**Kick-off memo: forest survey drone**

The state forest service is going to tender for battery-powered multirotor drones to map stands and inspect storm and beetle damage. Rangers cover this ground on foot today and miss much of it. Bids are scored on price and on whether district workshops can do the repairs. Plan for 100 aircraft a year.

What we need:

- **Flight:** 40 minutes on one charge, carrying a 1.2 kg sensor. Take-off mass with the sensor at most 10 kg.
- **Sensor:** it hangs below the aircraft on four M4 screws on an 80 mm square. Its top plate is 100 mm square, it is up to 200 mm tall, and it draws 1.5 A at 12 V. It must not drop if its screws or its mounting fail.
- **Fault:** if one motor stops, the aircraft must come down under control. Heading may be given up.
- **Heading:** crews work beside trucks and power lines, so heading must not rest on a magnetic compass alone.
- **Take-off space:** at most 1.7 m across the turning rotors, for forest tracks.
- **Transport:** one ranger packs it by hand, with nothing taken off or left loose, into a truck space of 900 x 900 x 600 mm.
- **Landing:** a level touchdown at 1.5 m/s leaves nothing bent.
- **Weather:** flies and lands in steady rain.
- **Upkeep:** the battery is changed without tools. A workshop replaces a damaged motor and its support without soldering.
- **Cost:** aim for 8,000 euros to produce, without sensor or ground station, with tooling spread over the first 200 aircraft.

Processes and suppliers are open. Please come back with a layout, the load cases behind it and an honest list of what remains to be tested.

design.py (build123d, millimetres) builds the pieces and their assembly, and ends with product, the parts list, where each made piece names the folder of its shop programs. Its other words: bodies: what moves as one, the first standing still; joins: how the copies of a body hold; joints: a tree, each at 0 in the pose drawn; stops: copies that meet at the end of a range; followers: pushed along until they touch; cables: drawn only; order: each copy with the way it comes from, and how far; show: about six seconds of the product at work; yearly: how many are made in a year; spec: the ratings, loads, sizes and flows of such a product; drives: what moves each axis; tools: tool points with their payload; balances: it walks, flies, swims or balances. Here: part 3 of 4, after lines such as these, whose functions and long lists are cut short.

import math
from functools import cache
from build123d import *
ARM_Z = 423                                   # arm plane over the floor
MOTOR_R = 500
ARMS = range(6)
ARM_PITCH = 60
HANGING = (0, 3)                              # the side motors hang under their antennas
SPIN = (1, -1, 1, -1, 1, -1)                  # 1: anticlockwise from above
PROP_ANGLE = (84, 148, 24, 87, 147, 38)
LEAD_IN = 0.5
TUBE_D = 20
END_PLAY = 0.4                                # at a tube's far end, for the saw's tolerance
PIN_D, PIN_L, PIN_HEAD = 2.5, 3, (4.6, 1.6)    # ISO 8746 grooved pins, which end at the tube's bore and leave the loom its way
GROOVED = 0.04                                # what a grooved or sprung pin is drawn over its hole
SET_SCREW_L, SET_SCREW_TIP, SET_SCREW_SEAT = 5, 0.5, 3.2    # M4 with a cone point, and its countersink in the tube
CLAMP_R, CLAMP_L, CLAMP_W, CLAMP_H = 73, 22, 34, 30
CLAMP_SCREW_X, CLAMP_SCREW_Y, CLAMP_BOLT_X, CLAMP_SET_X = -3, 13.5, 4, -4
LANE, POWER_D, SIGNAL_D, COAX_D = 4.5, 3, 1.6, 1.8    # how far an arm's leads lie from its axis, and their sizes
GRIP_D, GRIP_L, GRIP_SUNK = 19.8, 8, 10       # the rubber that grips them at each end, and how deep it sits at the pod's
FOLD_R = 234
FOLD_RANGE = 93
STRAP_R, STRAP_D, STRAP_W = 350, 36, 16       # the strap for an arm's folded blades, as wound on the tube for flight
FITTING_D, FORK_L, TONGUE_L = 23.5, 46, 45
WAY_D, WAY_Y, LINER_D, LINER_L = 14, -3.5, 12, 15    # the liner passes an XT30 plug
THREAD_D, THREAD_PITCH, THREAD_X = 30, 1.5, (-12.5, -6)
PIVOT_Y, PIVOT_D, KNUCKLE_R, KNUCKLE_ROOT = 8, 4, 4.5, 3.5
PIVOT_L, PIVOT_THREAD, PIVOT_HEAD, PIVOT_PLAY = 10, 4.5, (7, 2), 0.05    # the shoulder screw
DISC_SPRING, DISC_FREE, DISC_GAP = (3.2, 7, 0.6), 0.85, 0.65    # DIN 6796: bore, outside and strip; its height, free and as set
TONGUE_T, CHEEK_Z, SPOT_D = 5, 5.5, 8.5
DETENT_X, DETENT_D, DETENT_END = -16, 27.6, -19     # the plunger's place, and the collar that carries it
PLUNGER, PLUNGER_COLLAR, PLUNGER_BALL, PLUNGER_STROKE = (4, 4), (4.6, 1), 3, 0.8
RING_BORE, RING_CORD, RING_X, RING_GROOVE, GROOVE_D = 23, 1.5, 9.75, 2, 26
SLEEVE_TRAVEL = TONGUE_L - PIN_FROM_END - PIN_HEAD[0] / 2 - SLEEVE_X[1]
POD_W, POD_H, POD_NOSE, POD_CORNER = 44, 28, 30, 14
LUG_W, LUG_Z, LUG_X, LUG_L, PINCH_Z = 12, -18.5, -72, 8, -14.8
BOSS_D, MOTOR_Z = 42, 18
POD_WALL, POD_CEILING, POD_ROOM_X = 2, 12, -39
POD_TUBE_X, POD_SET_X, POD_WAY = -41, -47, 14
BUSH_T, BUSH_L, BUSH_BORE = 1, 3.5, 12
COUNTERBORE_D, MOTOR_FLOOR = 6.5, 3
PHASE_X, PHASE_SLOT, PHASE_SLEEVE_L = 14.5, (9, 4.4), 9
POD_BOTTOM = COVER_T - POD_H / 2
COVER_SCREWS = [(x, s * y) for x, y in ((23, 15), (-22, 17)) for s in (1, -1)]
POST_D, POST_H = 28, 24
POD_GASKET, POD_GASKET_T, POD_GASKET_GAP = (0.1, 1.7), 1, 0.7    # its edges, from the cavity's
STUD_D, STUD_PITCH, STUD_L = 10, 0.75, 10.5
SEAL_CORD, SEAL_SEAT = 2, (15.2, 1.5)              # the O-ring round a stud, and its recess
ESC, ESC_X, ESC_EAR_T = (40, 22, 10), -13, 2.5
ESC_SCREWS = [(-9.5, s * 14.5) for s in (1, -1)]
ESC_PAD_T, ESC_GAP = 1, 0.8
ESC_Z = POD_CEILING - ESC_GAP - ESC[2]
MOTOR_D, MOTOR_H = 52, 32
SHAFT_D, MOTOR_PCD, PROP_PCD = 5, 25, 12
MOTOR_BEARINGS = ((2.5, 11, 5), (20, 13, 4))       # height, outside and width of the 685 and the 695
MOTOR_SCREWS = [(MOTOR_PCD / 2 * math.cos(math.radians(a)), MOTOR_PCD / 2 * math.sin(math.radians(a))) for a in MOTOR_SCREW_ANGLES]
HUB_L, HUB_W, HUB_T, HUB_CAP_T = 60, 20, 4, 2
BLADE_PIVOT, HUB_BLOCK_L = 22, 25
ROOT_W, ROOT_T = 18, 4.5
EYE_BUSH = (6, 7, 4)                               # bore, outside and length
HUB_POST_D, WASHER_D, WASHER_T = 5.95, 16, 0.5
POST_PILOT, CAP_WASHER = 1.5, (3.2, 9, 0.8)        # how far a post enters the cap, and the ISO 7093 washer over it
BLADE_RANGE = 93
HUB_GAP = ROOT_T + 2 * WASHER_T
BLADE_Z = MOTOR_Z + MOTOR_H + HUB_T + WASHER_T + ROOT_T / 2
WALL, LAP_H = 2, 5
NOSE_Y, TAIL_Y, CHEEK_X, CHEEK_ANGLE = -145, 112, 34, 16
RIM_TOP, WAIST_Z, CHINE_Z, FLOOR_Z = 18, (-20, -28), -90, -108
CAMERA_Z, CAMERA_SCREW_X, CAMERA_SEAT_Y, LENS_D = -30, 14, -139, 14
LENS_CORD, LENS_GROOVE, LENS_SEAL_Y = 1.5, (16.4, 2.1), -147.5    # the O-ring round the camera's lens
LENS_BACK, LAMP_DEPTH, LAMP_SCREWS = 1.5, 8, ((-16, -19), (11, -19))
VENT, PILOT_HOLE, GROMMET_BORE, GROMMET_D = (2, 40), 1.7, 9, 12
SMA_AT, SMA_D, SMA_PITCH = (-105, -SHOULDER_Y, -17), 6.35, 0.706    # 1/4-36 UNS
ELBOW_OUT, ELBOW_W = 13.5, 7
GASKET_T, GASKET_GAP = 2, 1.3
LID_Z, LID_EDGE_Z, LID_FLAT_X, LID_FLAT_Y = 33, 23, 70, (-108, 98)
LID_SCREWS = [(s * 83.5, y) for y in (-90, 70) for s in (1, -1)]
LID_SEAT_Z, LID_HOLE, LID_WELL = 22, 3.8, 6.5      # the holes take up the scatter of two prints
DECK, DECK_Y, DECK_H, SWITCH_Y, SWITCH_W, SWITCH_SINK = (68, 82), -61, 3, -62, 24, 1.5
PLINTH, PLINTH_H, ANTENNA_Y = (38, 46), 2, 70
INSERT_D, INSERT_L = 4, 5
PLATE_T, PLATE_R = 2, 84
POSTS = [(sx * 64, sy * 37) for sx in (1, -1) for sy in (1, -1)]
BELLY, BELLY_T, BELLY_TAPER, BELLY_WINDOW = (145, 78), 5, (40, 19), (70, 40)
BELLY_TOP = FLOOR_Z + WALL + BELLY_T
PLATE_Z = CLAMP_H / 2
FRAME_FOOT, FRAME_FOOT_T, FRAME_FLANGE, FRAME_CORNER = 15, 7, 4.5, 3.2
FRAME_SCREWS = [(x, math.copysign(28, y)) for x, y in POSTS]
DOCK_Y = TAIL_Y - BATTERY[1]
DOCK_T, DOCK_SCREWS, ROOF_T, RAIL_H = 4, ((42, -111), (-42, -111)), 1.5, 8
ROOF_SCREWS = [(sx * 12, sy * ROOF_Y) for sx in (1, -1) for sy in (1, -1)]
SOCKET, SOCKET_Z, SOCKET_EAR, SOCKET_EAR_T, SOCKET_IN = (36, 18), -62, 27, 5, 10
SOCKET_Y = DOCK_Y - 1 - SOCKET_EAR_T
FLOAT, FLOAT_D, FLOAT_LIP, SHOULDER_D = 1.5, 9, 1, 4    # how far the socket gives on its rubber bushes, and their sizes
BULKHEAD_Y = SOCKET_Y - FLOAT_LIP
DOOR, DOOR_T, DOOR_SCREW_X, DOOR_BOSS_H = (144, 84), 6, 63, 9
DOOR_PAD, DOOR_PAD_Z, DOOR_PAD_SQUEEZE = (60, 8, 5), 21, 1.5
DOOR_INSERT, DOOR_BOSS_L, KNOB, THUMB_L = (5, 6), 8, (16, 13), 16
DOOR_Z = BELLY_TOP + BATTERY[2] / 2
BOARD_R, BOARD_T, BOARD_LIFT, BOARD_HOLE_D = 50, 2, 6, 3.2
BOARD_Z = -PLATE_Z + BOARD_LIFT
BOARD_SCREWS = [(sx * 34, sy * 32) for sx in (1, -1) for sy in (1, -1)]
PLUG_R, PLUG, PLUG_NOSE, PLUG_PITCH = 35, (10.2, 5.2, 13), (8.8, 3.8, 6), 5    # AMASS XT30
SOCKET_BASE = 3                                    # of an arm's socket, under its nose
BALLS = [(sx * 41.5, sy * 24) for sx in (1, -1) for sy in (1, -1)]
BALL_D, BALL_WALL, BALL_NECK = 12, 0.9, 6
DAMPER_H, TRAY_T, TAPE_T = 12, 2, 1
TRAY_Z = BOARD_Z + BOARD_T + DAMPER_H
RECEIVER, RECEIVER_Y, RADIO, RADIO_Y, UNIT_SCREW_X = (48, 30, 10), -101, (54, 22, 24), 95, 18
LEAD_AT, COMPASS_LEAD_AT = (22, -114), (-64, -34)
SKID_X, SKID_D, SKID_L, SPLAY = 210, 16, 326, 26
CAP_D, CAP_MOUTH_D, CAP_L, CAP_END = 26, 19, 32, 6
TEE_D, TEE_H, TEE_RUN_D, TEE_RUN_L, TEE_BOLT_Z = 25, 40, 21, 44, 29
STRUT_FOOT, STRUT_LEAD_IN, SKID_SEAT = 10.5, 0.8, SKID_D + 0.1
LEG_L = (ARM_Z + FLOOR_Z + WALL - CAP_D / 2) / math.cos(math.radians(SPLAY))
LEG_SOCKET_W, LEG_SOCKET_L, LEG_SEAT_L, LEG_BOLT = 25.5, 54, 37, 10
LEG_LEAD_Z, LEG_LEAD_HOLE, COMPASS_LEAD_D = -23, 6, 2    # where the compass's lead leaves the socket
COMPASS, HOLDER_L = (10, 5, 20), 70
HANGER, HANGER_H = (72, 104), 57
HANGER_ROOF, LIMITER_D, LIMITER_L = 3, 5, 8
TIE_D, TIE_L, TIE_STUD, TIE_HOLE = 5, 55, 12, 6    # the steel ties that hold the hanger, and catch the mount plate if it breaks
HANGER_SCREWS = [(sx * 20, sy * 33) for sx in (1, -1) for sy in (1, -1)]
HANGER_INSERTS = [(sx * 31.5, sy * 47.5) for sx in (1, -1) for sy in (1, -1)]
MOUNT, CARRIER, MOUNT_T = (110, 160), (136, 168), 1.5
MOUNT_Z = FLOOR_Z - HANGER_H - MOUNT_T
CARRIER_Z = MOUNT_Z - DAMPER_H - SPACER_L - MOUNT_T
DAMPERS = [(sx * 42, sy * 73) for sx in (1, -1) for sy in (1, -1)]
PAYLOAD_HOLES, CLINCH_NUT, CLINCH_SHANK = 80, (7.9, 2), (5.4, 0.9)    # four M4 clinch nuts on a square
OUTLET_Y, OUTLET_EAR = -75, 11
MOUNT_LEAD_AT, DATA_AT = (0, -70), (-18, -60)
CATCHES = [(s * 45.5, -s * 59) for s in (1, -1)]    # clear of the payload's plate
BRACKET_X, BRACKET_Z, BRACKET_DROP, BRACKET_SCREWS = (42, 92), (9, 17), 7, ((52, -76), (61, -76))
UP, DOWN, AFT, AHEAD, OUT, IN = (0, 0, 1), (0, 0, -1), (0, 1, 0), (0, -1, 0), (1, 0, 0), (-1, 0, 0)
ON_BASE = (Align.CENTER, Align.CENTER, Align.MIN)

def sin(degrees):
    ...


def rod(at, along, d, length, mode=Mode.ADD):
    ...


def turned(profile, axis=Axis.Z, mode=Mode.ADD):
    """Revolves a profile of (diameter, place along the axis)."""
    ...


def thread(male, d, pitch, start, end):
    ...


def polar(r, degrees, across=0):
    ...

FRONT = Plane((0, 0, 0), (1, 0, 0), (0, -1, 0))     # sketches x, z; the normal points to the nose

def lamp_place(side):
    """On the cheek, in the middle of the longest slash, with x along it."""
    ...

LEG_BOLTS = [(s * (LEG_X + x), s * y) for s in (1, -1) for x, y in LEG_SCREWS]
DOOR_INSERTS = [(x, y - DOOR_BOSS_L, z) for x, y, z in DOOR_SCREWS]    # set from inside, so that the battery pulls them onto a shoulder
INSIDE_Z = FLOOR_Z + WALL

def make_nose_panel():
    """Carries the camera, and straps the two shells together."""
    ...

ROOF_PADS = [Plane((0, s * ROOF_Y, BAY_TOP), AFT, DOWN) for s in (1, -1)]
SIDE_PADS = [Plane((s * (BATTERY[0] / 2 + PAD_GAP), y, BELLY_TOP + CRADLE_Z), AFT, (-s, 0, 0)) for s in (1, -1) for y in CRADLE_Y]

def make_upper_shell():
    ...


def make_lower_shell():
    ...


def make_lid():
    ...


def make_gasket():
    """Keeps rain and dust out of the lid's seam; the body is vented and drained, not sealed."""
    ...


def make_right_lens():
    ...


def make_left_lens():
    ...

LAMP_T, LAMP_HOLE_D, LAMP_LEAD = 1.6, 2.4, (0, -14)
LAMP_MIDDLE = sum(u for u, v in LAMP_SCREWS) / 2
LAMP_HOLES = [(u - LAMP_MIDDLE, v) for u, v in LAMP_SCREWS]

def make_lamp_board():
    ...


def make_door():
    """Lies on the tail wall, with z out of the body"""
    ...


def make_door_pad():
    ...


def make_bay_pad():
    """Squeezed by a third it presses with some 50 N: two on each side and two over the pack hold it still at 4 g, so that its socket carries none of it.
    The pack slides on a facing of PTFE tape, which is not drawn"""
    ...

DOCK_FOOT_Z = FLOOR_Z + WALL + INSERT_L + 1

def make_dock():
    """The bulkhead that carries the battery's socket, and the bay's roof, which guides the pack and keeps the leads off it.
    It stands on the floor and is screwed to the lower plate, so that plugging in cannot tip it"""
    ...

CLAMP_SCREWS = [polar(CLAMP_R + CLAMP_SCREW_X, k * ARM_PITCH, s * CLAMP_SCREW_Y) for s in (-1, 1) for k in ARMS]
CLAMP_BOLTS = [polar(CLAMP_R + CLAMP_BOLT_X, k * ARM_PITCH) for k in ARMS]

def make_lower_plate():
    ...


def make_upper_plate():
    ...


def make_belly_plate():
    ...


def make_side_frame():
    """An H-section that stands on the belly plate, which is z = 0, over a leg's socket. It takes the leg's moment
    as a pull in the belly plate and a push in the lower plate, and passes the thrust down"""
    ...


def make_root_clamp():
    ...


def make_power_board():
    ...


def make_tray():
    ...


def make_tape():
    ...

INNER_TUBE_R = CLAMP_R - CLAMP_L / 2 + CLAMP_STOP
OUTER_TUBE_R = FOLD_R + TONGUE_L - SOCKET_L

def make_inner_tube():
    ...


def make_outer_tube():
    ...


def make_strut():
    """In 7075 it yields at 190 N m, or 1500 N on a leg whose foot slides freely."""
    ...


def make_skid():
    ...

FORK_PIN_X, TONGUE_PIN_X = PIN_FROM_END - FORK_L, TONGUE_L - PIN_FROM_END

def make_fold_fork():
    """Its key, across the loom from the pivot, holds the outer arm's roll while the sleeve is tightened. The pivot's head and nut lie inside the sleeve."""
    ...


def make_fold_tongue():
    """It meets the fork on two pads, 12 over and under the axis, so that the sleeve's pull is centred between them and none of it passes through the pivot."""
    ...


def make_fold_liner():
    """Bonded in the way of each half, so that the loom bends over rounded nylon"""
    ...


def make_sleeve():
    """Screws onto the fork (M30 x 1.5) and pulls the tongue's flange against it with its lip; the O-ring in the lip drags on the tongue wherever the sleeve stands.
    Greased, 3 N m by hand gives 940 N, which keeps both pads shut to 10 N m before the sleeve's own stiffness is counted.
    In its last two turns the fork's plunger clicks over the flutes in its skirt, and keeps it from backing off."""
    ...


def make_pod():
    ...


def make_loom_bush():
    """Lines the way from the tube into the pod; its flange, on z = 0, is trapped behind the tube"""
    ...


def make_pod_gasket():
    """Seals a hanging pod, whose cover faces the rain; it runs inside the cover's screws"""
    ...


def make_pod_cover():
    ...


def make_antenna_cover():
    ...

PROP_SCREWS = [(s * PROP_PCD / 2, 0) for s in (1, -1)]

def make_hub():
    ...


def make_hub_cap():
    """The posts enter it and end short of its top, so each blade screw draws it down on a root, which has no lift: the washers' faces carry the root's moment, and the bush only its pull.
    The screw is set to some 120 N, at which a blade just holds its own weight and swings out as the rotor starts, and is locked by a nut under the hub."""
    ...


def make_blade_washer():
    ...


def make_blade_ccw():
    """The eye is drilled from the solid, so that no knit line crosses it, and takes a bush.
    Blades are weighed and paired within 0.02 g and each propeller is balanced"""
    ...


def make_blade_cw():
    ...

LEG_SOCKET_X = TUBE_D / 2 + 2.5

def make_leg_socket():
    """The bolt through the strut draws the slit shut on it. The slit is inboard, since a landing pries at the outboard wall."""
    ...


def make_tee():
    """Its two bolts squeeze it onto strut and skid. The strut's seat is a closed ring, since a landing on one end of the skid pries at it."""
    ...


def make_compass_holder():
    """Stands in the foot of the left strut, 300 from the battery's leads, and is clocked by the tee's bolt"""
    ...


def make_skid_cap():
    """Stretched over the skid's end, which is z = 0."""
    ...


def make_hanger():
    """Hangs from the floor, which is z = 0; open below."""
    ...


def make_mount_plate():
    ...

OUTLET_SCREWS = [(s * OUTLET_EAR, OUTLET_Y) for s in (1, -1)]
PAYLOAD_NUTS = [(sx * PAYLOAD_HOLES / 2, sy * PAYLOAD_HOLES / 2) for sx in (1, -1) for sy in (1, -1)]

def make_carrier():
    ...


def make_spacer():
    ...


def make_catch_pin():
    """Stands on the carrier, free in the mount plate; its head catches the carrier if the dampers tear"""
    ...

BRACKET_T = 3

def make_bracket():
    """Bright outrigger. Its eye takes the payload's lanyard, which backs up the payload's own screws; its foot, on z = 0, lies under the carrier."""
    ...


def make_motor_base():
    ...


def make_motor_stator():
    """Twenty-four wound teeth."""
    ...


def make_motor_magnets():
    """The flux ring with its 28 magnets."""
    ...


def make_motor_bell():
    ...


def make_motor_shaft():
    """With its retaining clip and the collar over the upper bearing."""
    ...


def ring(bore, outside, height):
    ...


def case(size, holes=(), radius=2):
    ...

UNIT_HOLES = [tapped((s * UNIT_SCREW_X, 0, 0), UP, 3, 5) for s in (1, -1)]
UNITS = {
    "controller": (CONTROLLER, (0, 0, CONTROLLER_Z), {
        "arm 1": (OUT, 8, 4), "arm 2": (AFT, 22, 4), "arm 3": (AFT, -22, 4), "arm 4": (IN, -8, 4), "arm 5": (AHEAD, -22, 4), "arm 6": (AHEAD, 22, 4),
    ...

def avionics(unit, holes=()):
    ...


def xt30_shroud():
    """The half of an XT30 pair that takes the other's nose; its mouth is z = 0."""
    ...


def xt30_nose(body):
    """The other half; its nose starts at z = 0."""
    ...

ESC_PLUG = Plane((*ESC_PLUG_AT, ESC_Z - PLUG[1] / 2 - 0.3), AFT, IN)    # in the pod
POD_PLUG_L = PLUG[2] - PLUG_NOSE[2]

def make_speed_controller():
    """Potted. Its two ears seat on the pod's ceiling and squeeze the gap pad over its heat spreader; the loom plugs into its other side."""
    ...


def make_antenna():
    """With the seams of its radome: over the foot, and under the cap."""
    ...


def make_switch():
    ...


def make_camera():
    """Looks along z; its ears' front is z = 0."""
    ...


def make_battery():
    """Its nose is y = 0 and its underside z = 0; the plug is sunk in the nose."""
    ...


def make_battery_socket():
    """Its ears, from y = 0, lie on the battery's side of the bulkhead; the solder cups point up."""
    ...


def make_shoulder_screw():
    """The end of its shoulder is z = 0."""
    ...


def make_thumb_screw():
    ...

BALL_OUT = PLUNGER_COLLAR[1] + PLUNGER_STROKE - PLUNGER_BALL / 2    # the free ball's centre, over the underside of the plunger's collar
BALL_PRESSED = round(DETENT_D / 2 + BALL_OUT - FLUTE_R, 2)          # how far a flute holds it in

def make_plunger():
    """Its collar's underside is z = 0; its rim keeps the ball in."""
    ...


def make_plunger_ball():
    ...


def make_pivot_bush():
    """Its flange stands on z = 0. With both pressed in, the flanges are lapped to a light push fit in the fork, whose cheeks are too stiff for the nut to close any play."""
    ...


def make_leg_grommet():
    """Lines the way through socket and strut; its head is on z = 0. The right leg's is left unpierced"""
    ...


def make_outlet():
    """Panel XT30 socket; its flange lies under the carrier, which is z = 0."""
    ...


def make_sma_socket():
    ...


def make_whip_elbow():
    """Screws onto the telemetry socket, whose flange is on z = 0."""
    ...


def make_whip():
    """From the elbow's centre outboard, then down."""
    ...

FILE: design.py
def make_data_socket():
    """Its flange lies under the carrier, which is z = 0."""
    with BuildPart() as part:
        turned([(0, -1), (8, -1), (8, -3), (14, -3), (14, 0), (STUD_D, 0), (STUD_D, STUD_L - 2), (0, STUD_L - 2)])
    return part.part


def grommet(panel):
    bore, seat, lip = GROMMET_BORE, GROMMET_D, GROMMET_D + 2
    with BuildPart() as part:
        turned([(bore, -1), (lip, -1), (lip, 0), (seat, 0), (seat, panel), (lip, panel), (lip, panel + 1), (bore, panel + 1)])
    return part.part


def make_socket_bush():
    """One goes into each side of the bulkhead, whose face is z = 0."""
    with BuildPart() as part:
        turned([(SHOULDER_D, -DOCK_T / 2), (FLOAT_D, -DOCK_T / 2), (FLOAT_D, 0), (FLOAT_D + 3, 0), (FLOAT_D + 3, FLOAT_LIP), (SHOULDER_D, FLOAT_LIP)])
    return part.part


def make_loom_grip():
    """One is squeezed into each end of an arm, so that the fold's pull reaches no plug; the outer one also shuts the tube against the pod's water."""
    with BuildPart() as part:
        turned([(0, 0), (GRIP_D, 0), (GRIP_D, GRIP_L, 2), (0, GRIP_L)])
        for d, start in ((POWER_D, 0), (SIGNAL_D, 90)):
            with PolarLocations(LANE, 2, start):
                Cylinder(d / 2 - 0.1, GRIP_L, align=ON_BASE, mode=Mode.SUBTRACT)
    return part.part


def make_damping_ball():
    """Hollow, and buttoned into the board below z = 0 and the tray above."""
    collar, bore = BALL_NECK + 2.5, BALL_NECK - 2 * BALL_WALL - 1
    with BuildPart() as part:
        with Locations((0, 0, DAMPER_H / 2)):
            Sphere(BALL_D / 2)
        for z, along, plate in ((0, DOWN, BOARD_T), (DAMPER_H, UP, TRAY_T)):
            with Locations(Plane((0, 0, z), z_dir=along)):
                Cylinder(collar / 2, 1.5, align=(Align.CENTER, Align.CENTER, Align.MAX))
                Cylinder(BALL_NECK / 2, plate, align=ON_BASE)
                with Locations((0, 0, plate)):
                    Cone(collar / 2, BALL_NECK / 2, 1.2, align=ON_BASE)
        with Locations((0, 0, DAMPER_H / 2)):
            Sphere(BALL_D / 2 - BALL_WALL, mode=Mode.SUBTRACT)
            Cylinder(bore / 2, 2 * DAMPER_H, mode=Mode.SUBTRACT)
    return part.part


def make_phase_sleeve():
    """Round sleeving, pressed oval by the slot that it lines."""
    with BuildPart() as part:
        with BuildSketch():
            SlotOverall(PHASE_SLOT[0] + 0.1, PHASE_SLOT[1] + 0.1, rotation=90)
            SlotOverall(PHASE_SLOT[0] - 0.9, PHASE_SLOT[1] - 0.9, rotation=90, mode=Mode.SUBTRACT)
        extrude(amount=PHASE_SLEEVE_L)
    return part.part


def bobbin(d, length, stud=5):
    """A damper or standoff with an M3 stud below and a tapped hole above."""
    with BuildPart() as part:
        Cylinder(d / 2, length, align=ON_BASE)
        rod((0, 0, 0), DOWN, 3, stud)
        rod((0, 0, length), DOWN, 3, 6, Mode.SUBTRACT)
    return part.part

def bobbin_threads(length, stud):
    return [thread(True, 3, 0.5, (0, 0, 0), (0, 0, -stud)), thread(False, 3, 0.5, (0, 0, length), (0, 0, length - 6))]


# ================================================================ standard parts
def screw(standard, d, length):
    heads = {"ISO4762": {3: (5.5, 3), 4: (7, 4), 5: (8.5, 5)}, "ISO7380": {2.5: (4.7, 1.4), 3: (5.7, 1.65), 4: (7.6, 2.2)}, "ISO10642": {2.5: (5.6, 0)}, "TAPPING": {2.2: (4.2, 1.8)}}
    across, high = heads[standard][d]
    if standard == "ISO10642":
        head = [(d, (d - across) / 2), (across, 0)]
    elif standard == "ISO7380":
        head = [(d, 0), (across, 0), (across, 0.15 * high), (0.9 * across, 0.42 * high), (0.55 * across, high)]
    else:
        head = [(d, 0), (across, 0), (across, 0.9 * high), (0.9 * across, high)]
    with BuildPart() as part:
        turned([(0, -length), (0.77 * d, -length), (d, 0.12 * d - length), *head, (0, high)])
        with BuildSketch(Plane.XY.offset(high)):
            RegularPolygon(0.33 * d, 6, major_radius=False)
        extrude(amount=-0.35 * d, mode=Mode.SUBTRACT)
    return part.part


def nut(d, flats, height, collar=0):
    with BuildPart() as part:
        with BuildSketch():
            RegularPolygon(flats / 2, 6, major_radius=False)
        extrude(amount=height)
        if collar:
            rod((0, 0, height), UP, flats - 0.4, collar)
        rod((0, 0, 0), UP, d, height + collar, Mode.SUBTRACT)
    return part.part


SET_SCREW_THREAD = SET_SCREW_L - (4 - SET_SCREW_TIP) / 2
SET_SCREW_R = TUBE_D / 2 - (SET_SCREW_SEAT - SET_SCREW_TIP) / 2 + SET_SCREW_L    # from the tube's axis to the top of the seated screw


def make_set_screw():
    with BuildPart() as part:
        turned([(0, 0), (4, 0), (4, -SET_SCREW_THREAD), (SET_SCREW_TIP, -SET_SCREW_L), (0, -SET_SCREW_L)])
        with BuildSketch():
            RegularPolygon(1, 6, major_radius=False)
        extrude(amount=-1.5, mode=Mode.SUBTRACT)
    return part.part


def make_grooved_pin():
    (across, high), d = PIN_HEAD, PIN_D + GROOVED
    with BuildPart() as part:
        turned([(0, -PIN_L), (d - 0.4, -PIN_L), (d, 0.4 - PIN_L), (d, 0), (across, 0), (across, high, high - 0.3), (0, high)])
    return part.part


def make_pivot_pin():
    """A shoulder screw; the shoulder ends inside the far cheek. Its nut is set to some 1000 N on the disc spring, which presses the cheeks on the bushes' flanges:
    1.4 N m of drag holds a folded arm against the 1 N m of its weight, and can be set again."""
    (across, high), d, tip = PIVOT_HEAD, PIVOT_D - PIVOT_PLAY, -PIVOT_L - PIVOT_THREAD
    with BuildPart() as part:
        turned([(0, tip), (2.3, tip), (3, tip + 0.35), (3, -PIVOT_L), (d - 0.6, -PIVOT_L), (d, 0.3 - PIVOT_L), (d, 0), (across, 0), (across, high, 0.3), (0, high)])
        with BuildSketch(Plane.XY.offset(high)):
            RegularPolygon(1, 6, major_radius=False)
        extrude(amount=-1.5, mode=Mode.SUBTRACT)
    return part.part


def make_disc_spring():
    """At its free height; its rim is on z = 0."""
    bore, outside, strip = DISC_SPRING
    with BuildPart() as part:
        turned([(outside, 0), (outside, strip), (bore, DISC_FREE), (bore, DISC_FREE - strip)])
    return part.part


def make_clinch_nut():
    with BuildPart() as part:
        turned([(4, -CLINCH_SHANK[1]), (CLINCH_SHANK[0], -CLINCH_SHANK[1]), (CLINCH_SHANK[0], 0), (CLINCH_NUT[0], 0), CLINCH_NUT, (4, CLINCH_NUT[1])])
    return part.part


def make_insert(size=3, d=INSERT_D, length=INSERT_L):
    with BuildPart() as part:
        turned([(size, 0), (d, 0), (d, -length), (size, -length)])
    return part.part


def o_ring(bore, cord):
    with BuildPart() as part:
        Torus((bore + cord) / 2, cord / 2)
    return part.part


# ================================================================ places
def facing(at, along):
    """Puts a piece's z along a direction."""
    return Plane(at, z_dir=along).location


BODY = Pos(0, 0, ARM_Z)
OVER = Rot(180, 0, 0)
ARM = [BODY * Rot(0, 0, k * ARM_PITCH) for k in ARMS]
FOLD = [a * Pos(FOLD_R, 0, 0) for a in ARM]
FLIP = [OVER if k in HANGING else Location() for k in ARMS]
POD = [a * Pos(MOTOR_R, 0, 0) * f for a, f in zip(ARM, FLIP)]
MOTOR = [p * Pos(0, 0, MOTOR_Z) for p in POD]
DISC = [BODY * Pos(*polar(MOTOR_R, k * ARM_PITCH)) * Rot(0, 0, PROP_ANGLE[k]) for k in ARMS]
ROTOR = [d * f * Pos(0, 0, MOTOR_Z) for d, f in zip(DISC, FLIP)]
HUB = [r * Pos(0, 0, MOTOR_H) for r in ROTOR]
BLADE = [[DISC[k] * Rot(0, 0, a) * Pos(BLADE_PIVOT, 0, -BLADE_Z if k in HANGING else BLADE_Z) for a in (0, 180)] for k in ARMS]
LEG = [Rot(0, 0, a) * Pos(SKID_X, 0, CAP_D / 2) * Rot(0, -SPLAY, 0) for a in (0, 180)]
LAMP = [BODY * lamp_place(s) * Pos(LAMP_MIDDLE, 0, -LAMP_DEPTH - LAMP_T) * Rot(0, 0, 90 - 90 * s) for s in (1, -1)]
DOOR_PLACE = BODY * Plane((0, TAIL_Y, DOOR_Z), (-1, 0, 0), (0, 1, 0)).location
ANTENNA = [*(POD[k] * facing((0, 0, -POD_H / 2 - POST_H), DOWN) for k in HANGING), BODY * Pos(0, ANTENNA_Y, LID_Z + PLINTH_H)]
ANTENNA_SEAT = (4, 4, WALL + PLINTH_H)
SWITCH = BODY * Pos(0, SWITCH_Y, LID_Z + DECK_H - SWITCH_SINK)
DETENT = [f * facing((DETENT_X, DETENT_D / 2, 0), AFT) for f in FOLD]
POD_GRIP_X = POD_TUBE_X - BUSH_T - END_PLAY - GRIP_SUNK
PLUG_Z = BOARD_Z + BOARD_T + SOCKET_BASE
HOLDER = LEG[1] * Pos(0, 0, STRUT_FOOT)
LEG_BOLT_PLACES = [(LEG_L - LEG_SOCKET_L + LEG_BOLT, (0, 1, 0)), (TEE_BOLT_Z, (1, 0, 0)), (0, (1, 0, 0))]


def on_body(spots, z, along=UP):
    return [BODY * facing((x, y, z), along) for x, y in spots]


def across_leg(leg, k, side):
    z, along = LEG_BOLT_PLACES[k]
    return leg * facing(Vector(0, 0, z) + Vector(along) * (side * LEG_SOCKET_W / 2), Vector(along) * side)


def copies(places, piece):
    return [place * piece for place in places]


if __name__ == "__main__":
    button = {length: screw("ISO7380", 3, length) for length in (6, 8, 10, 12, 14, 18)}
    tapping, grooved_pin, set_screw, insert = screw("TAPPING", 2.2, 6.5), make_grooved_pin(), make_set_screw(), make_insert()
    stud_nut, lock_nut = nut(STUD_D, 16, 5), nut(3, 5.5, 2.4, 1.6)
    top, under = PLATE_Z + PLATE_T, -PLATE_Z - PLATE_T
    assembly = Compound(children=[
        BODY * make_lower_shell(),  # Lower shell-1
        BODY * make_upper_shell(),  # Upper shell-1
        BODY * make_nose_panel(),  # Nose panel-1
        BODY * make_lid(),  # Lid-1
        BODY * Pos(0, 0, RIM_TOP - (GASKET_T - GASKET_GAP) / 2) * make_gasket(),  # Lid gasket-1
        *copies(on_body(LID_SCREWS, RIM_TOP), insert),  # Lid insert
        *copies(on_body(LID_SCREWS, LID_SEAT_Z), button[10]),  # Lid screw
        BODY * lamp_place(1) * make_right_lens(),  # Right lens-1
        BODY * lamp_place(-1) * make_left_lens(),  # Left lens-1
        *copies(LAMP, make_lamp_board()),  # Lamp board
        *copies([p * facing((x, y, 0), DOWN) for p in LAMP for x, y in LAMP_HOLES], tapping),  # Lamp screw
        BODY * FRONT.location * Pos(0, CAMERA_Z, -CAMERA_SEAT_Y) * make_camera(),  # Camera-1
        BODY * facing((0, LENS_SEAL_Y, CAMERA_Z), AFT) * o_ring(LENS_D, LENS_CORD),  # Camera seal-1
        *copies([BODY * facing((s * CAMERA_SCREW_X, CAMERA_SEAT_Y + 2, CAMERA_Z), (0, 1, 0)) for s in (1, -1)], tapping),  # Camera screw
        BODY * facing(SMA_AT, (0, -1, 0)) * make_sma_socket(),  # Telemetry socket-1
        BODY * facing(SMA_AT, (0, 1, 0)) * Pos(0, 0, WALL) * nut(SMA_D, 8, 2),  # Telemetry nut-1
        BODY * Pos(SMA_AT) * FRONT.location * make_whip_elbow(),  # Whip elbow-1
        BODY * Pos(SMA_AT) * Pos(0, -ELBOW_OUT, 0) * make_whip(),  # Whip-1
        *copies(on_body([LEAD_AT, COMPASS_LEAD_AT], FLOOR_Z), grommet(WALL)),  # Floor grommet
        SWITCH * make_switch(),  # Safety switch-1
        BODY * facing((0, SWITCH_Y, LID_Z - WALL), DOWN) * stud_nut,  # Switch nut-1
        *copies(ANTENNA[:2], make_antenna()),  # Antenna
        ANTENNA[2] * make_antenna(),  # Radio antenna-1
        *copies([p * Pos(0, 0, -SEAL_SEAT[1] / 2) for p in (*ANTENNA, SWITCH)], o_ring(STUD_D, SEAL_CORD)),  # Stud seal
        *copies([p * facing((0, 0, -t), DOWN) for p, t in zip(ANTENNA, ANTENNA_SEAT)], stud_nut),  # Antenna nut
        # Battery bay
        BODY * make_dock(),  # Battery dock-1
        *copies(on_body(DOCK_SCREWS, DOCK_FOOT_Z), insert),  # Dock insert
        *copies(on_body(DOCK_SCREWS, DOCK_FOOT_Z + 3), button[8]),  # Dock screw
        *copies(on_body(ROOF_SCREWS, under), insert),  # Roof insert
        *copies(on_body(ROOF_SCREWS, -PLATE_Z), button[6]),  # Roof screw
        BODY * Pos(0, SOCKET_Y, SOCKET_Z) * make_battery_socket(),  # Battery socket-1
        *copies([BODY * facing((s * SOCKET_EAR, y, SOCKET_Z), side) for y, side in ((BULKHEAD_Y, AFT), (BULKHEAD_Y - DOCK_T, AHEAD)) for s in (1, -1)], make_socket_bush()),  # Socket bush
        *copies([BODY * facing((s * SOCKET_EAR, SOCKET_Y, SOCKET_Z), AHEAD) for s in (1, -1)], make_shoulder_screw()),  # Socket screw
        *copies([BODY * plane.location for plane in (*ROOF_PADS, *SIDE_PADS)], make_bay_pad()),  # Bay pad
        BODY * Pos(0, DOCK_Y, BELLY_TOP) * make_battery(),  # Battery-1
        DOOR_PLACE * make_door(),  # Battery door-1
        *copies([DOOR_PLACE * Pos(0, s * DOOR_PAD_Z, -DOOR_PAD_SQUEEZE) for s in (1, -1)], make_door_pad()),  # Door pad
        *copies([BODY * facing(at, (0, -1, 0)) for at in DOOR_INSERTS], make_insert(4, *DOOR_INSERT)),  # Door insert
        *copies([DOOR_PLACE * Pos(s * DOOR_SCREW_X, 0, DOOR_BOSS_H) for s in (-1, 1)], make_thumb_screw()),  # Thumb screw
        *copies([DOOR_PLACE * Pos(s * DOOR_SCREW_X, 0, 0.4) for s in (-1, 1)], ring(4, 7.5, 0.8)),  # Screw retainer
        # Centre frame
        BODY * Pos(0, 0, BELLY_TOP - BELLY_T) * make_belly_plate(),  # Belly plate-1
        *copies([BODY * Rot(0, 0, a) * Pos(0, 0, BELLY_TOP) for a in (0, 180)], make_side_frame()),  # Side frame
        *copies(on_body(FRAME_SCREWS, -PLATE_Z), screw("ISO7380", 4, 10)),  # Frame screw
        BODY * Pos(0, 0, under) * make_lower_plate(),  # Lower plate-1
        BODY * Pos(0, 0, PLATE_Z) * make_upper_plate(),  # Upper plate-1
        *copies(on_body(POSTS, -PLATE_Z), bobbin(6, CLAMP_H, 8)),  # Standoff
        *copies(on_body(POSTS, top), button[6]),  # Standoff screw
        *copies([a * Pos(CLAMP_R, 0, 0) for a in ARM], make_root_clamp()),  # Root clamp
        *copies(on_body(CLAMP_SCREWS, under, DOWN), button[8]),  # Lower clamp screw
        *copies(on_body(CLAMP_SCREWS[:6], top), button[8]),  # Upper clamp screw
        *copies(on_body(CLAMP_SCREWS[6:], top), screw("ISO4762", 3, 25)),  # Root pinch screw
        *copies([*on_body(CLAMP_BOLTS, top), *on_body(CLAMP_BOLTS, under, DOWN)], button[6]),  # Root screw
        *copies([a * Pos(CLAMP_R + CLAMP_SET_X, 0, SET_SCREW_R) for a in ARM], set_screw),  # Root set screw
        # Avionics
        *copies(on_body(BOARD_SCREWS, under), ring(3, 4.2, PLATE_T + BOARD_LIFT)),  # Board standoff
        BODY * Pos(0, 0, BOARD_Z) * make_power_board(),  # Power board-1
        *copies(on_body(BOARD_SCREWS, BOARD_Z + BOARD_T), button[6]),  # Board screw
        *copies([a * Plane((PLUG_R, 0, PLUG_Z), AFT, UP).location for a in ARM], xt30_nose(SOCKET_BASE)),  # Arm socket
        *copies([a * Plane((PLUG_R, 0, PLUG_Z), AFT, UP).location for a in ARM], xt30_shroud()),  # Arm plug
        *copies(on_body(BALLS, BOARD_Z + BOARD_T), make_damping_ball()),  # Controller damper
        BODY * Pos(0, 0, TRAY_Z) * make_tray(),  # Controller tray-1
        BODY * Pos(0, 0, TRAY_Z + TRAY_T) * make_tape(),  # Controller pad-1
        BODY * Pos(UNITS["controller"][1]) * avionics("controller"),  # Flight controller-1
        BODY * Pos(UNITS["receiver"][1]) * avionics("receiver", UNIT_HOLES),  # Satellite receiver-1
        BODY * Pos(UNITS["radio"][1]) * avionics("radio", UNIT_HOLES),  # Radio-1
        *copies([BODY * facing((s * UNIT_SCREW_X, y, z), DOWN) for y, z in ((RECEIVER_Y, PLATE_Z), (RADIO_Y, under)) for s in (1, -1)], button[6]),  # Unit screw
        # Arms
        *copies([a * Pos(INNER_TUBE_R, 0, 0) for a in ARM], make_inner_tube()),  # Inner tube
        *copies([place for a, p in zip(ARM, POD) for place in (a * Plane((INNER_TUBE_R, 0, 0), AFT, OUT).location, p * Plane((POD_GRIP_X, 0, 0), UP, IN).location)], make_loom_grip()),  # Loom grip
        *copies(FOLD, make_fold_fork()),  # Fold fork
        *copies([f * facing((FORK_PIN_X, s * FITTING_D / 2, 0), (0, s, 0)) for f in FOLD for s in (1, -1)], grooved_pin),  # Fork pin
        *copies(DETENT, make_plunger()),  # Detent plunger
        *copies([d * Pos(0, 0, BALL_OUT - BALL_PRESSED) for d in DETENT], make_plunger_ball()),  # Detent ball
        *copies([f * Pos(0, PIVOT_Y, CHEEK_Z) for f in FOLD], make_pivot_pin()),  # Pivot pin
        *copies([f * Pos(0, PIVOT_Y, -CHEEK_Z) * OVER for f in FOLD], make_disc_spring()),  # Pivot spring
        *copies([f * Pos(0, PIVOT_Y, -CHEEK_Z - DISC_GAP) * OVER for f in FOLD], nut(3, 5.5, 2.4)),  # Pivot nut
        *copies([f * facing((0, PIVOT_Y, s * TONGUE_T / 2), (0, 0, s)) for f in FOLD for s in (1, -1)], make_pivot_bush()),  # Pivot bush
        *copies(FOLD, make_fold_tongue()),  # Fold tongue
        *copies([f * facing((TONGUE_PIN_X, s * FITTING_D / 2, 0), (0, s, 0)) for f in FOLD for s in (1, -1)], grooved_pin),  # Tongue pin
        *copies([f * facing((s * LEAD_IN, WAY_Y, 0), (s, 0, 0)) for f in FOLD for s in (-1, 1)], make_fold_liner()),  # Fold liner
        *copies([f * facing((RING_X, 0, 0), (1, 0, 0)) for f in FOLD], o_ring(RING_BORE, RING_CORD)),  # Sleeve ring
        *copies(FOLD, make_sleeve()),  # Lock sleeve
        *copies([a * Pos(OUTER_TUBE_R, 0, 0) for a in ARM], make_outer_tube()),  # Outer tube
        *copies([a * Plane((STRAP_R, 0, 0), AFT, OUT).location for a in ARM], ring(TUBE_D, STRAP_D, STRAP_W)),  # Blade strap
        *copies(POD, make_pod()),  # Motor pod
        *copies([p * facing((POD_TUBE_X, 0, 0), (-1, 0, 0)) for p in POD], make_loom_bush()),  # Loom bush
        *copies([p * Pos(PHASE_X, 0, POD_CEILING) for p in POD], make_phase_sleeve()),  # Phase sleeve
        *copies([p * facing((POD_SET_X, -SET_SCREW_R, 0), AHEAD) for p in POD], set_screw),  # Pod set screw
        *copies([p * facing((LUG_X, -LUG_W / 2, PINCH_Z), (0, -1, 0)) for p in POD], button[12]),  # Pod pinch screw
        *copies([POD[k] for k in ARMS if k not in HANGING], make_pod_cover()),  # Pod cover
        *copies([POD[k] for k in HANGING], make_antenna_cover()),  # Antenna cover
        *copies([POD[k] * Pos(0, 0, POD_BOTTOM - (POD_GASKET_T + POD_GASKET_GAP) / 2) for k in HANGING], make_pod_gasket()),  # Pod gasket
        *copies([p * facing((x, y, -POD_H / 2), DOWN) for p in POD for x, y in COVER_SCREWS], screw("ISO10642", 2.5, 8)),  # Cover screw
        *copies([p * Pos(ESC_X, 0, POD_CEILING - (ESC_GAP + ESC_PAD_T) / 2) for p in POD], case((ESC[0] - 2, ESC[1] - 2, ESC_PAD_T))),  # Thermal pad
        *copies([p * Pos(ESC_X, 0, ESC_Z) for p in POD], make_speed_controller()),  # Speed controller
        *copies([p * ESC_PLUG.location for p in POD], xt30_nose(POD_PLUG_L)),  # Pod plug
        *copies([p * facing((x, y, POD_CEILING - ESC_EAR_T), DOWN) for p in POD for x, y in ESC_SCREWS], screw("ISO7380", 2.5, 8)),  # Controller screw
        # Motors and propellers
        *copies(MOTOR, make_motor_base()),  # Motor base
        *copies(MOTOR, make_motor_stator()),  # Motor stator
        *copies([m * Pos(0, 0, MOTOR_BEARINGS[0][0]) for m in MOTOR], ring(SHAFT_D, *MOTOR_BEARINGS[0][1:])),  # Motor lower bearing
        *copies([m * Pos(0, 0, MOTOR_BEARINGS[1][0]) for m in MOTOR], ring(SHAFT_D, *MOTOR_BEARINGS[1][1:])),  # Motor upper bearing
        *copies(ROTOR, make_motor_shaft()),  # Motor shaft
        *copies(ROTOR, make_motor_bell()),  # Motor bell
        *copies(ROTOR, make_motor_magnets()),  # Motor magnet ring
        *copies([m * facing((x, y, -MOTOR_FLOOR), DOWN) for m in MOTOR for x, y in MOTOR_SCREWS], button[8]),  # Motor screw
        *copies(HUB, make_hub()),  # Hub
        *copies([h * Pos(0, 0, HUB_T + HUB_GAP) for h in HUB], make_hub_cap()),  # Hub cap
        *copies([h * Pos(s * BLADE_PIVOT, 0, z) for h in HUB for z in (HUB_T, HUB_T + WASHER_T + ROOT_T) for s in (1, -1)], make_blade_washer()),  # Blade washer
        *copies([p * Pos(0, 0, -EYE_BUSH[2] / 2) for pair in BLADE for p in pair], ring(EYE_BUSH[0], EYE_BUSH[1] + GROOVED, EYE_BUSH[2])),  # Blade bush
        *copies([h * Pos(s * BLADE_PIVOT, 0, HUB_T + HUB_GAP + HUB_CAP_T) for h in HUB for s in (1, -1)], ring(*CAP_WASHER)),  # Cap washer
        *copies([h * Pos(s * BLADE_PIVOT, 0, HUB_T + HUB_GAP + HUB_CAP_T + CAP_WASHER[2]) for h in HUB for s in (1, -1)], button[14]),  # Blade screw
        *copies([h * Pos(s * BLADE_PIVOT, 0, 0) * OVER for h in HUB for s in (1, -1)], nut(3, 5.5, 1.5)),  # Blade nut
        *copies([h * Pos(x, y, HUB_T + HUB_GAP + HUB_CAP_T) for h in HUB for x, y in PROP_SCREWS], button[18]),  # Hub screw
        *copies([p for k in ARMS if SPIN[k] > 0 for p in BLADE[k]], make_blade_ccw()),  # Blade CCW
        *copies([p for k in ARMS if SPIN[k] < 0 for p in BLADE[k]], make_blade_cw()),  # Blade CW
        # Legs
        *copies([leg * Pos(0, 0, LEG_L) for leg in LEG], make_leg_socket()),  # Leg socket
        *copies(on_body(LEG_BOLTS, BELLY_TOP + FRAME_FOOT_T), screw("ISO4762", 5, 20)),  # Leg screw
        *copies([leg * Pos(0, 0, STRUT_FOOT) * Rot(0, -90, 0) for leg in LEG], make_strut()),  # Strut
        *copies(LEG, make_tee()),  # Tee
        *copies([leg * Plane((0, -SKID_L / 2, 0), (0, 1, 0), (1, 0, 0)).location for leg in LEG], make_skid()),  # Skid
        *copies([leg * facing((0, s * SKID_L / 2, 0), (0, s, 0)) for leg in LEG for s in (1, -1)], make_skid_cap()),  # Skid cap
        *copies([across_leg(leg, 0, 1) for leg in LEG], screw("ISO4762", 4, 35)),  # Strut bolt
        *copies([across_leg(leg, 0, -1) for leg in LEG], nut(4, 7, 3.2, 1.8)),  # Strut nut
        *copies([across_leg(leg, k, 1) for leg in LEG for k in (1, 2)], screw("ISO4762", 3, 30)),  # Leg bolt
        *copies([across_leg(leg, k, -1) for leg in LEG for k in (1, 2)], lock_nut),  # Leg nut
        *copies([leg * facing((LEG_SOCKET_X, 0, LEG_L + LEG_LEAD_Z), OUT) for leg in LEG], make_leg_grommet()),  # Leg grommet
        HOLDER * make_compass_holder(),  # Compass holder-1
        HOLDER * Pos(0, 0, HOLDER_L - COMPASS[2]) * case(COMPASS, radius=0.5),  # Compass-1
        # Payload mount
        BODY * Pos(0, 0, FLOOR_Z) * make_hanger(),  # Payload hanger-1
        *copies(on_body(HANGER_SCREWS, INSIDE_Z, DOWN), ring(3.2, LIMITER_D, LIMITER_L)),  # Hanger sleeve
        *copies(on_body(HANGER_SCREWS, INSIDE_Z - LIMITER_L, DOWN), ring(3.2, 7, 0.5)),  # Hanger washer
        *copies(on_body(HANGER_SCREWS, INSIDE_Z - LIMITER_L - 0.5, DOWN), bobbin(TIE_D, TIE_L, TIE_STUD)),  # Hanger tie
        *copies(on_body(HANGER_SCREWS, INSIDE_Z - LIMITER_L - 0.5 - TIE_L, DOWN), ring(*CAP_WASHER)),  # Tie washer
        *copies(on_body(HANGER_SCREWS, INSIDE_Z - LIMITER_L - 0.5 - TIE_L - CAP_WASHER[2], DOWN), button[6]),  # Tie screw
        *copies(on_body(HANGER_INSERTS, FLOOR_Z - HANGER_H, DOWN), insert),  # Hanger insert
        BODY * Pos(0, 0, MOUNT_Z) * make_mount_plate(),  # Mount plate-1
        BODY * Pos(*MOUNT_LEAD_AT, MOUNT_Z) * grommet(MOUNT_T),  # Mount grommet-1
        *copies(on_body(HANGER_INSERTS, MOUNT_Z, DOWN), button[8]),  # Mount screw
        *copies(on_body(DAMPERS, MOUNT_Z - DAMPER_H), bobbin(10, DAMPER_H, 6)),  # Payload damper
        *copies(on_body(DAMPERS, MOUNT_Z + MOUNT_T), button[6]),  # Damper screw
        *copies(on_body(DAMPERS, CARRIER_Z + MOUNT_T), make_spacer()),  # Spacer
        BODY * Pos(0, 0, CARRIER_Z) * make_carrier(),  # Payload carrier-1
        *copies(on_body(PAYLOAD_NUTS, CARRIER_Z + MOUNT_T), make_clinch_nut()),  # Payload nut
        *copies(on_body(CATCHES, CARRIER_Z + MOUNT_T), make_catch_pin()),  # Catch pin
        *copies(on_body([*DAMPERS, *CATCHES], CARRIER_Z, DOWN), button[8]),  # Carrier screw
        BODY * Pos(*DATA_AT, CARRIER_Z) * make_data_socket(),  # Data socket-1
        BODY * Pos(*DATA_AT, CARRIER_Z + MOUNT_T) * stud_nut,  # Data nut-1
        BODY * Pos(0, OUTLET_Y, CARRIER_Z) * make_outlet(),  # Payload outlet-1
        *copies(on_body(OUTLET_SCREWS, CARRIER_Z - 3, DOWN), button[10]),  # Outlet screw

        BODY * Pos(0, 0, CARRIER_Z - BRACKET_T) * make_bracket(),  # Tether bracket-1
        *copies(on_body(BRACKET_SCREWS, CARRIER_Z - BRACKET_T, DOWN), button[10]),  # Bracket screw
        *copies(on_body([*OUTLET_SCREWS, *BRACKET_SCREWS], CARRIER_Z + MOUNT_T), lock_nut),  # Carrier nut
    ])


# ================================================================ the product
def named(piece, *numbers):
    return [f"{piece}-{n}" for n in numbers]


def of_arm(piece, k, count=1):
    """The copies of a piece that belong to arm k."""
    return named(piece, *range(k * count + 1, (k + 1) * count + 1))


def every(piece, count):
    return named(piece, *range(1, count + 1))


def point(place, x=0, y=0, z=0):
    return [round(v, 3) for v in (place * Pos(x, y, z)).position]


def way(place, x=0, y=0, z=0):
    return [round(v, 6) for v in (place * Pos(x, y, z)).position - place.position]


def blades(k):
    return of_arm("Blade CCW" if SPIN[k] > 0 else "Blade CW", k // 2, 2)


def cover(k):
    return f"Antenna cover-{HANGING.index(k) + 1}" if k in HANGING else f"Pod cover-{[a for a in ARMS if a not in HANGING].index(k) + 1}"


def parts(k, *pieces):
    return [f"{piece}-{k + 1}" for piece in pieces]


def put(names, direction=None, travel=0):
    names = [names] if isinstance(names, str) else names
    return {"put": names, "from": list(direction), "travel": travel} if direction else {"put": names}


MOTOR_FIXED = ("Motor base", "Motor stator", "Motor lower bearing", "Motor upper bearing")
MOTOR_TURNING = ("Motor shaft", "Motor bell", "Motor magnet ring")


def arm_bodies(k):
    n = k + 1
    antenna = parts(HANGING.index(k), "Antenna", "Antenna nut", "Stud seal", "Pod gasket") if k in HANGING else []
    return {f"arm {n}": [*parts(k, "Fold tongue", "Outer tube", "Blade strap", "Motor pod", "Loom bush", "Phase sleeve", "Pod set screw", "Pod pinch screw", "Thermal pad", "Speed controller", "Pod plug", *MOTOR_FIXED),
                         cover(k), *antenna, of_arm("Fold liner", k, 2)[1], of_arm("Loom grip", k, 2)[1], *of_arm("Pivot bush", k, 2), *of_arm("Tongue pin", k, 2), *of_arm("Controller screw", k, 2),
                         *of_arm("Cover screw", k, 4), *of_arm("Motor screw", k, 4)],
            f"sleeve {n}": parts(k, "Lock sleeve", "Sleeve ring"),
            f"detent {n}": parts(k, "Detent ball"),
            f"rotor {n}": [*parts(k, *MOTOR_TURNING, "Hub", "Hub cap"), *of_arm("Blade washer", k, 4), *(copy for piece in ("Cap washer", "Blade screw", "Blade nut", "Hub screw") for copy in of_arm(piece, k, 2))],
            **{f"blade {n}{side}": [blade, bush] for side, blade, bush in zip("ab", blades(k), of_arm("Blade bush", k, 2))}}


SLEEVE_TURN = 360 * math.ceil((THREAD_X[1] - THREAD_X[0]) / THREAD_PITCH)


def parked(k, bearing):
    """The turn of rotor k that lays its blades along a bearing."""
    return {f"rotor {k + 1}": SPIN[k] * (bearing - PROP_ANGLE[k]) % 180}


def stowed(k):
    """Both blades of a rotor that is parked across its arm, folded back along it."""
    bearing = PROP_ANGLE[k] + SPIN[k] * parked(k, k * ARM_PITCH + 90)[f"rotor {k + 1}"]
    turn = 90 * round(sin(bearing - k * ARM_PITCH))
    return {f"blade {k + 1}a": turn, f"blade {k + 1}b": -turn}


def before_folding(k):
    """The sleeve comes off its thread and slides back; two propellers in one plane are turned to pass each other."""
    beside = {**parked(k, (k + 1) * ARM_PITCH - FOLD_RANGE), **parked(k + 1, (k + 1) * ARM_PITCH)} if k - 1 in HANGING else {}
    return {f"sleeve {k + 1}.turn": SLEEVE_TURN, f"sleeve {k + 1}.slide": SLEEVE_TRAVEL, **beside}


def arm_joints(k):
    """The sleeve locks the arm open and the detent keeps it so; the pivot's clamped flanges hold the arm folded, and the hub's cap each blade."""
    n = k + 1
    return [{"name": f"fold {n}", "type": "hinge", "on": "frame", "moves": f"arm {n}", "at": point(FOLD[k], y=PIVOT_Y), "axis": UP, "range": [0, FOLD_RANGE],
             "after": before_folding(k), "holds_by": [of_arm("Pivot bush", k, 2)[0], *parts(k, "Fold fork")]},
            {"name": f"sleeve {n}", "type": "turn-slide", "on": f"arm {n}", "moves": f"sleeve {n}", "at": point(FOLD[k]), "axis": way(FOLD[k], 1),
             "range": {"slide": [0, SLEEVE_TRAVEL], "turn": [0, SLEEVE_TURN]}, "holds_by": parts(k, "Sleeve ring", "Fold tongue")},
            {"name": f"detent {n}", "type": "slide", "on": "frame", "moves": f"detent {n}", "at": point(DETENT[k]), "axis": way(DETENT[k], z=1), "range": [round(BALL_PRESSED - PLUNGER_STROKE, 2), BALL_PRESSED]},
            {"name": f"rotor {n}", "type": "hinge", "on": f"arm {n}", "moves": f"rotor {n}", "at": point(MOTOR[k]), "axis": [0, 0, SPIN[k]]},
            *({"name": f"blade {n}{side}", "type": "hinge", "on": f"rotor {n}", "moves": f"blade {n}{side}", "at": point(place), "axis": UP, "range": [-BLADE_RANGE, BLADE_RANGE], "holds_by": [washer, blade]}
              for side, place, washer, blade in zip("ab", BLADE[k], of_arm("Blade washer", k, 4)[2:], blades(k)))]


def arm_joins(k):
    pairs = [("Inner tube", "Root clamp", "clamp"), ("Inner tube", "Fold fork", "glue"), ("Detent plunger", "Fold fork", "press"), ("Outer tube", "Fold tongue", "glue"), ("Outer tube", "Motor pod", "clamp"), ("Blade strap", "Outer tube", "press"),
             ("Phase sleeve", "Motor pod", "press"), ("Thermal pad", "Motor pod", "glue"), ("Arm plug", "Arm socket", "press"), ("Pod plug", "Speed controller", "press")]
    halves = parts(k, "Fold fork", "Fold tongue")
    return [*([*parts(k, a, b), how] for a, b, how in pairs), [f"Arm socket-{k + 1}", "Power board-1", "solder"],
            *([grip, tube_, "press"] for grip, tube_ in zip(of_arm("Loom grip", k, 2), parts(k, "Inner tube", "Outer tube"))),
            *([bush, halves[1], "press"] for bush in of_arm("Pivot bush", k, 2)),
            *([pin, half, "press"] for piece, half in zip(("Fork pin", "Tongue pin"), halves) for pin in of_arm(piece, k, 2)),
            *([liner, half, "glue"] for liner, half in zip(of_arm("Fold liner", k, 2), halves)),
            *([bush, blade, "press"] for bush, blade in zip(of_arm("Blade bush", k, 2), blades(k)))]


def arm_order(k):
    """Pod, arm and propeller of arm k, each built aside."""
    n, out, back, up, down = k + 1, way(ARM[k], 1), way(ARM[k], -1), way(POD[k], z=1), way(POD[k], z=-1)
    pins = lambda piece: [put(pin, way(ARM[k], y=s), 10) for pin, s in zip(of_arm(piece, k, 2), (1, -1))]
    lid = [put(cover(k), down, 20)]
    if k in HANGING:
        a = HANGING.index(k)
        lid = [{"group": f"mast {n}", "steps": [put(cover(k)), put(parts(a, "Stud seal"), down, 10), put(parts(a, "Antenna"), down, 20), put(parts(a, "Antenna nut"), up, 35), put(parts(a, "Pod gasket"), up, 10)]},
               put(f"@mast {n}", down, 20)]
    pod = [put(parts(k, "Motor pod")), put(parts(k, "Loom bush"), back, 45), put(parts(k, "Phase sleeve"), up, 10),
           put(parts(k, *MOTOR_FIXED, *MOTOR_TURNING), up, 20), put(of_arm("Motor screw", k, 4), down, 45), put(parts(k, "Thermal pad"), down, 35),
           put(parts(k, "Speed controller"), down, 35), put(of_arm("Controller screw", k, 2), down, 35)]
    liners, bushes, grips = (of_arm(piece, k, 2) for piece in ("Fold liner", "Pivot bush", "Loom grip"))
    arm = [put(parts(k, "Fold fork")), put(liners[0], out, 25), put(parts(k, "Detent plunger", "Detent ball"), way(ARM[k], y=1), 10), put(parts(k, "Inner tube"), back, 35), *pins("Fork pin"),
           {"group": f"tongue {n}", "steps": [put(parts(k, "Fold tongue")), put(bushes[0], UP, 15), put(bushes[1], DOWN, 15), put(liners[1], back, 25)]}, put(f"@tongue {n}", out, 15),
           put(parts(k, "Pivot pin"), UP, 30), put(parts(k, "Pivot spring"), DOWN, 15), put(parts(k, "Pivot nut"), DOWN, 15),
           {"group": f"sleeve {n}", "steps": [put(parts(k, "Lock sleeve")), put(parts(k, "Sleeve ring"), out, 10)]}, put(f"@sleeve {n}", out, 65),
           put(parts(k, "Outer tube"), out, 35), *pins("Tongue pin"), put(parts(k, "Blade strap"), out, 110), put(grips[0], back, 12), put(grips[1], out, 22),
           put(f"@pod {n}", out, 45), put(parts(k, "Pod set screw"), way(POD[k], y=-1), 10), put(parts(k, "Pod pinch screw"), way(POD[k], y=-1), 25),
           {"put": parts(k, "Pod plug"), "path": [way(POD[k], PLUG_NOSE[2] + 1), way(POD[k], z=-25)]}, *lid, put(of_arm("Cover screw", k, 4), down, 15)]
    washers, bushed = of_arm("Blade washer", k, 4), [f"blade {n}{side}" for side in "ab"]
    propeller = [*({"group": name, "steps": [put(blade), put(bush, up, 10)]} for name, blade, bush in zip(bushed, blades(k), of_arm("Blade bush", k, 2))),
                 put(parts(k, "Hub")), put(washers[:2], up, 10), *(put(f"@{name}", up, 20) for name in bushed), put(washers[2:], up, 10),
                 put(parts(k, "Hub cap"), up, 10), put(of_arm("Cap washer", k, 2), up, 10), put(of_arm("Blade screw", k, 2), up, 18), put(of_arm("Blade nut", k, 2), down, 10)]
    return [{"group": f"pod {n}", "steps": pod}, {"group": f"arm {n}", "steps": arm}, put(f"@arm {n}", out, 110), put(parts(k, "Root set screw"), UP, 25), {"group": f"propeller {n}", "steps": propeller}]


def leg_order(k):
    n, leg, up = k + 1, LEG[k], way(LEG[k], z=1)
    caps = of_arm("Skid cap", k, 2)
    compass = [put("Compass holder-1", up, 35), put("Compass-1", up, 25)] if k else []
    steps = [put(parts(k, "Tee")), put(parts(k, "Skid"), way(leg, y=1), 200), *compass, put(parts(k, "Strut"), up, HOLDER_L + 5), put(of_arm("Leg bolt", k, 2), way(leg, 1), 40),
             put(of_arm("Leg nut", k, 2), way(leg, -1), 15), put(caps[0], way(leg, y=1), 35), put(caps[1], way(leg, y=-1), 35)]
    return [{"group": f"leg {n}", "steps": steps}, put(f"@leg {n}", way(leg, z=-1), 45), put(parts(k, "Strut bolt"), way(leg, y=1), 40), put(parts(k, "Strut nut"), way(leg, y=-1), 15),
            put(parts(k, "Leg grommet"), way(leg, 1), 7)]


#   An arm's loom is a piece of its own, with plugs at both ends that pass liners and bush. It is made on the bench, with its helix set round the elastic cord, and pushed in from the pod's end
#   before the split grips go in. Nothing crosses the arms' bores. The compass's lead is drawn up the strut before its plug is crimped on.
#   The battery leads are soldered to socket and board on the bench, before the lower deck goes in. All other leads plug in; the payload's pass their holes before the split grommets do.
ORDER = [
    put("Lower shell-1"), {"put": every("Door insert", 2), "path": [[0, -20, 0], [0, 0, 60]]}, put(every("Dock insert", 2), UP, 90),
    *({"put": named("Bay pad", n), "path": [list(plane.z_dir * 10), [0, 0, 70]]} for n, plane in enumerate(SIDE_PADS, 3)), put("Upper shell-1", UP, 15), put(every("Lid insert", 4), UP, 15),
    put(every("Floor grommet", 2), DOWN, 10), put("Telemetry socket-1", AHEAD, 15), {"put": ["Telemetry nut-1"], "path": [[0, 10, 0], [45, 0, 0], [0, 0, 50]]},
    *({"put": names, "path": [way(LAMP[k], z=-30), [0, 0, 70]]} for k, lens_name in enumerate(("Right lens-1", "Left lens-1"))
      for names in ([lens_name], parts(k, "Lamp board"), of_arm("Lamp screw", k, 2))),
    {"group": "nose", "steps": [put("Nose panel-1"), put("Camera seal-1", AFT, 12), put("Camera-1", AFT, 20), put(every("Camera screw", 2), AFT, 20)]}, put("@nose", AHEAD, 30),
    put("Belly plate-1", UP, 130), put(every("Side frame", 2), UP, 130), put(every("Leg socket", 2), DOWN, 20), put(every("Leg screw", 8), UP, 140),
    {"group": "hanger", "steps": [put("Payload hanger-1"), put(every("Hanger insert", 4), DOWN, 10), put(every("Hanger sleeve", 4), UP, 10)]}, put("@hanger", DOWN, 20),
    put(every("Hanger washer", 4), DOWN, 70), put(every("Hanger tie", 4), DOWN, 70),
    {"group": "dock", "steps": [put("Battery dock-1"), put(every("Roof insert", 4), UP, 10), put(every("Bay pad", 2), DOWN, 15), put(named("Socket bush", 1, 2), AFT, 220), put(named("Socket bush", 3, 4), AHEAD, 10),
                                put("Battery socket-1", AFT, 220), put(every("Socket screw", 2), AHEAD, 20)]},
    {"group": "power board", "steps": [put("Power board-1"), put(every("Arm socket", 6), UP, 10), put(every("Controller damper", 4), UP, 10)]},
    {"group": "lower deck", "steps": [put("Lower plate-1"), put(every("Board standoff", 4), DOWN, 15), put(every("Root clamp", 6), UP, 10), put([*every("Lower clamp screw", 12), *every("Root screw", 12)[6:]], DOWN, 15),
                                      put("Radio-1", UP, 10), put(named("Unit screw", 3, 4), DOWN, 10), put("@power board", UP, 35), put(every("Board screw", 4), UP, 40),
                                      put("@dock", DOWN, 15), put(every("Roof screw", 4), UP, 40)]},
    put("@lower deck", UP, 130), put(every("Frame screw", 4), UP, 50), put(every("Standoff", 4), UP, 50), put(every("Dock screw", 2), UP, 130),
    *(step for k in ARMS for step in arm_order(k)),
    put(every("Arm plug", 6), UP, 35), put("Controller tray-1", UP, 25), put("Controller pad-1", UP, 25), put("Flight controller-1", UP, 25),
    {"group": "upper deck", "steps": [put("Upper plate-1"), put("Satellite receiver-1", UP, 10), put(named("Unit screw", 1, 2), DOWN, 10)]}, put("@upper deck", UP, 25),
    put([*every("Standoff screw", 4), *every("Upper clamp screw", 6), *every("Root screw", 6), *every("Root pinch screw", 6)], UP, 45),
    {"group": "mount", "steps": [put("Mount plate-1"), put("Mount grommet-1", DOWN, 10), put(every("Payload damper", 4), DOWN, 10), put(every("Damper screw", 4), UP, 12), put(every("Spacer", 4), DOWN, 12),
                                 put(every("Catch pin", 2), UP, 40)]},
    put("@mount", DOWN, 20), put(every("Mount screw", 4), DOWN, 40), put(every("Tie washer", 4), DOWN, 40), put(every("Tie screw", 4), DOWN, 40),
    {"group": "carrier", "steps": [put("Payload carrier-1"), put(every("Payload nut", 4), UP, 10), put("Payload outlet-1", DOWN, 10), put(every("Outlet screw", 2), DOWN, 12), put("Tether bracket-1", AHEAD, 25),
                                   put(every("Bracket screw", 2), DOWN, 12), put(every("Carrier nut", 4), UP, 15), put("Data socket-1", DOWN, 12), put("Data nut-1", UP, 12)]},
    put("@carrier", DOWN, 20), put(every("Carrier screw", 6), DOWN, 15),
    *leg_order(0), *leg_order(1),
    {"group": "lid", "steps": [put("Lid-1"), put(named("Stud seal", 3, 4), UP, 10), put(["Safety switch-1", "Radio antenna-1"], UP, 20), put(["Switch nut-1", "Antenna nut-3"], DOWN, 20)]},
    put("Lid gasket-1", UP, 20), put("@lid", UP, 25), put(every("Lid screw", 4), UP, 25),
    {"group": "whip", "steps": [put("Whip elbow-1"), put("Whip-1", IN, 10)]}, put("@whip", AHEAD, 12),
    {"group": "door", "steps": [put("Battery door-1"), put(every("Door pad", 2), AHEAD, 10), put(every("Thumb screw", 2), AFT, 20), put(every("Screw retainer", 2), AHEAD, 12)]},
    put("Battery-1", AFT, 220), put("@door", AFT, 35),
    *(step for k in ARMS for step in (put(f"@propeller {k + 1}", way(POD[k], z=1), 20), put(of_arm("Hub screw", k, 2), way(POD[k], z=1), 22)))]


def through(body, place, *points):
    """Points of a cable, each as (x, y, z) and its direction, in a place's coordinates."""
    return [[body, point(place, *at), way(place, *Vector(along).normalized())] for at, along in points]


def cable(d, colour, *stretches):
    return {"d": d, "finish": f"{colour} plastic", "through": [p for stretch in stretches for p in stretch]}
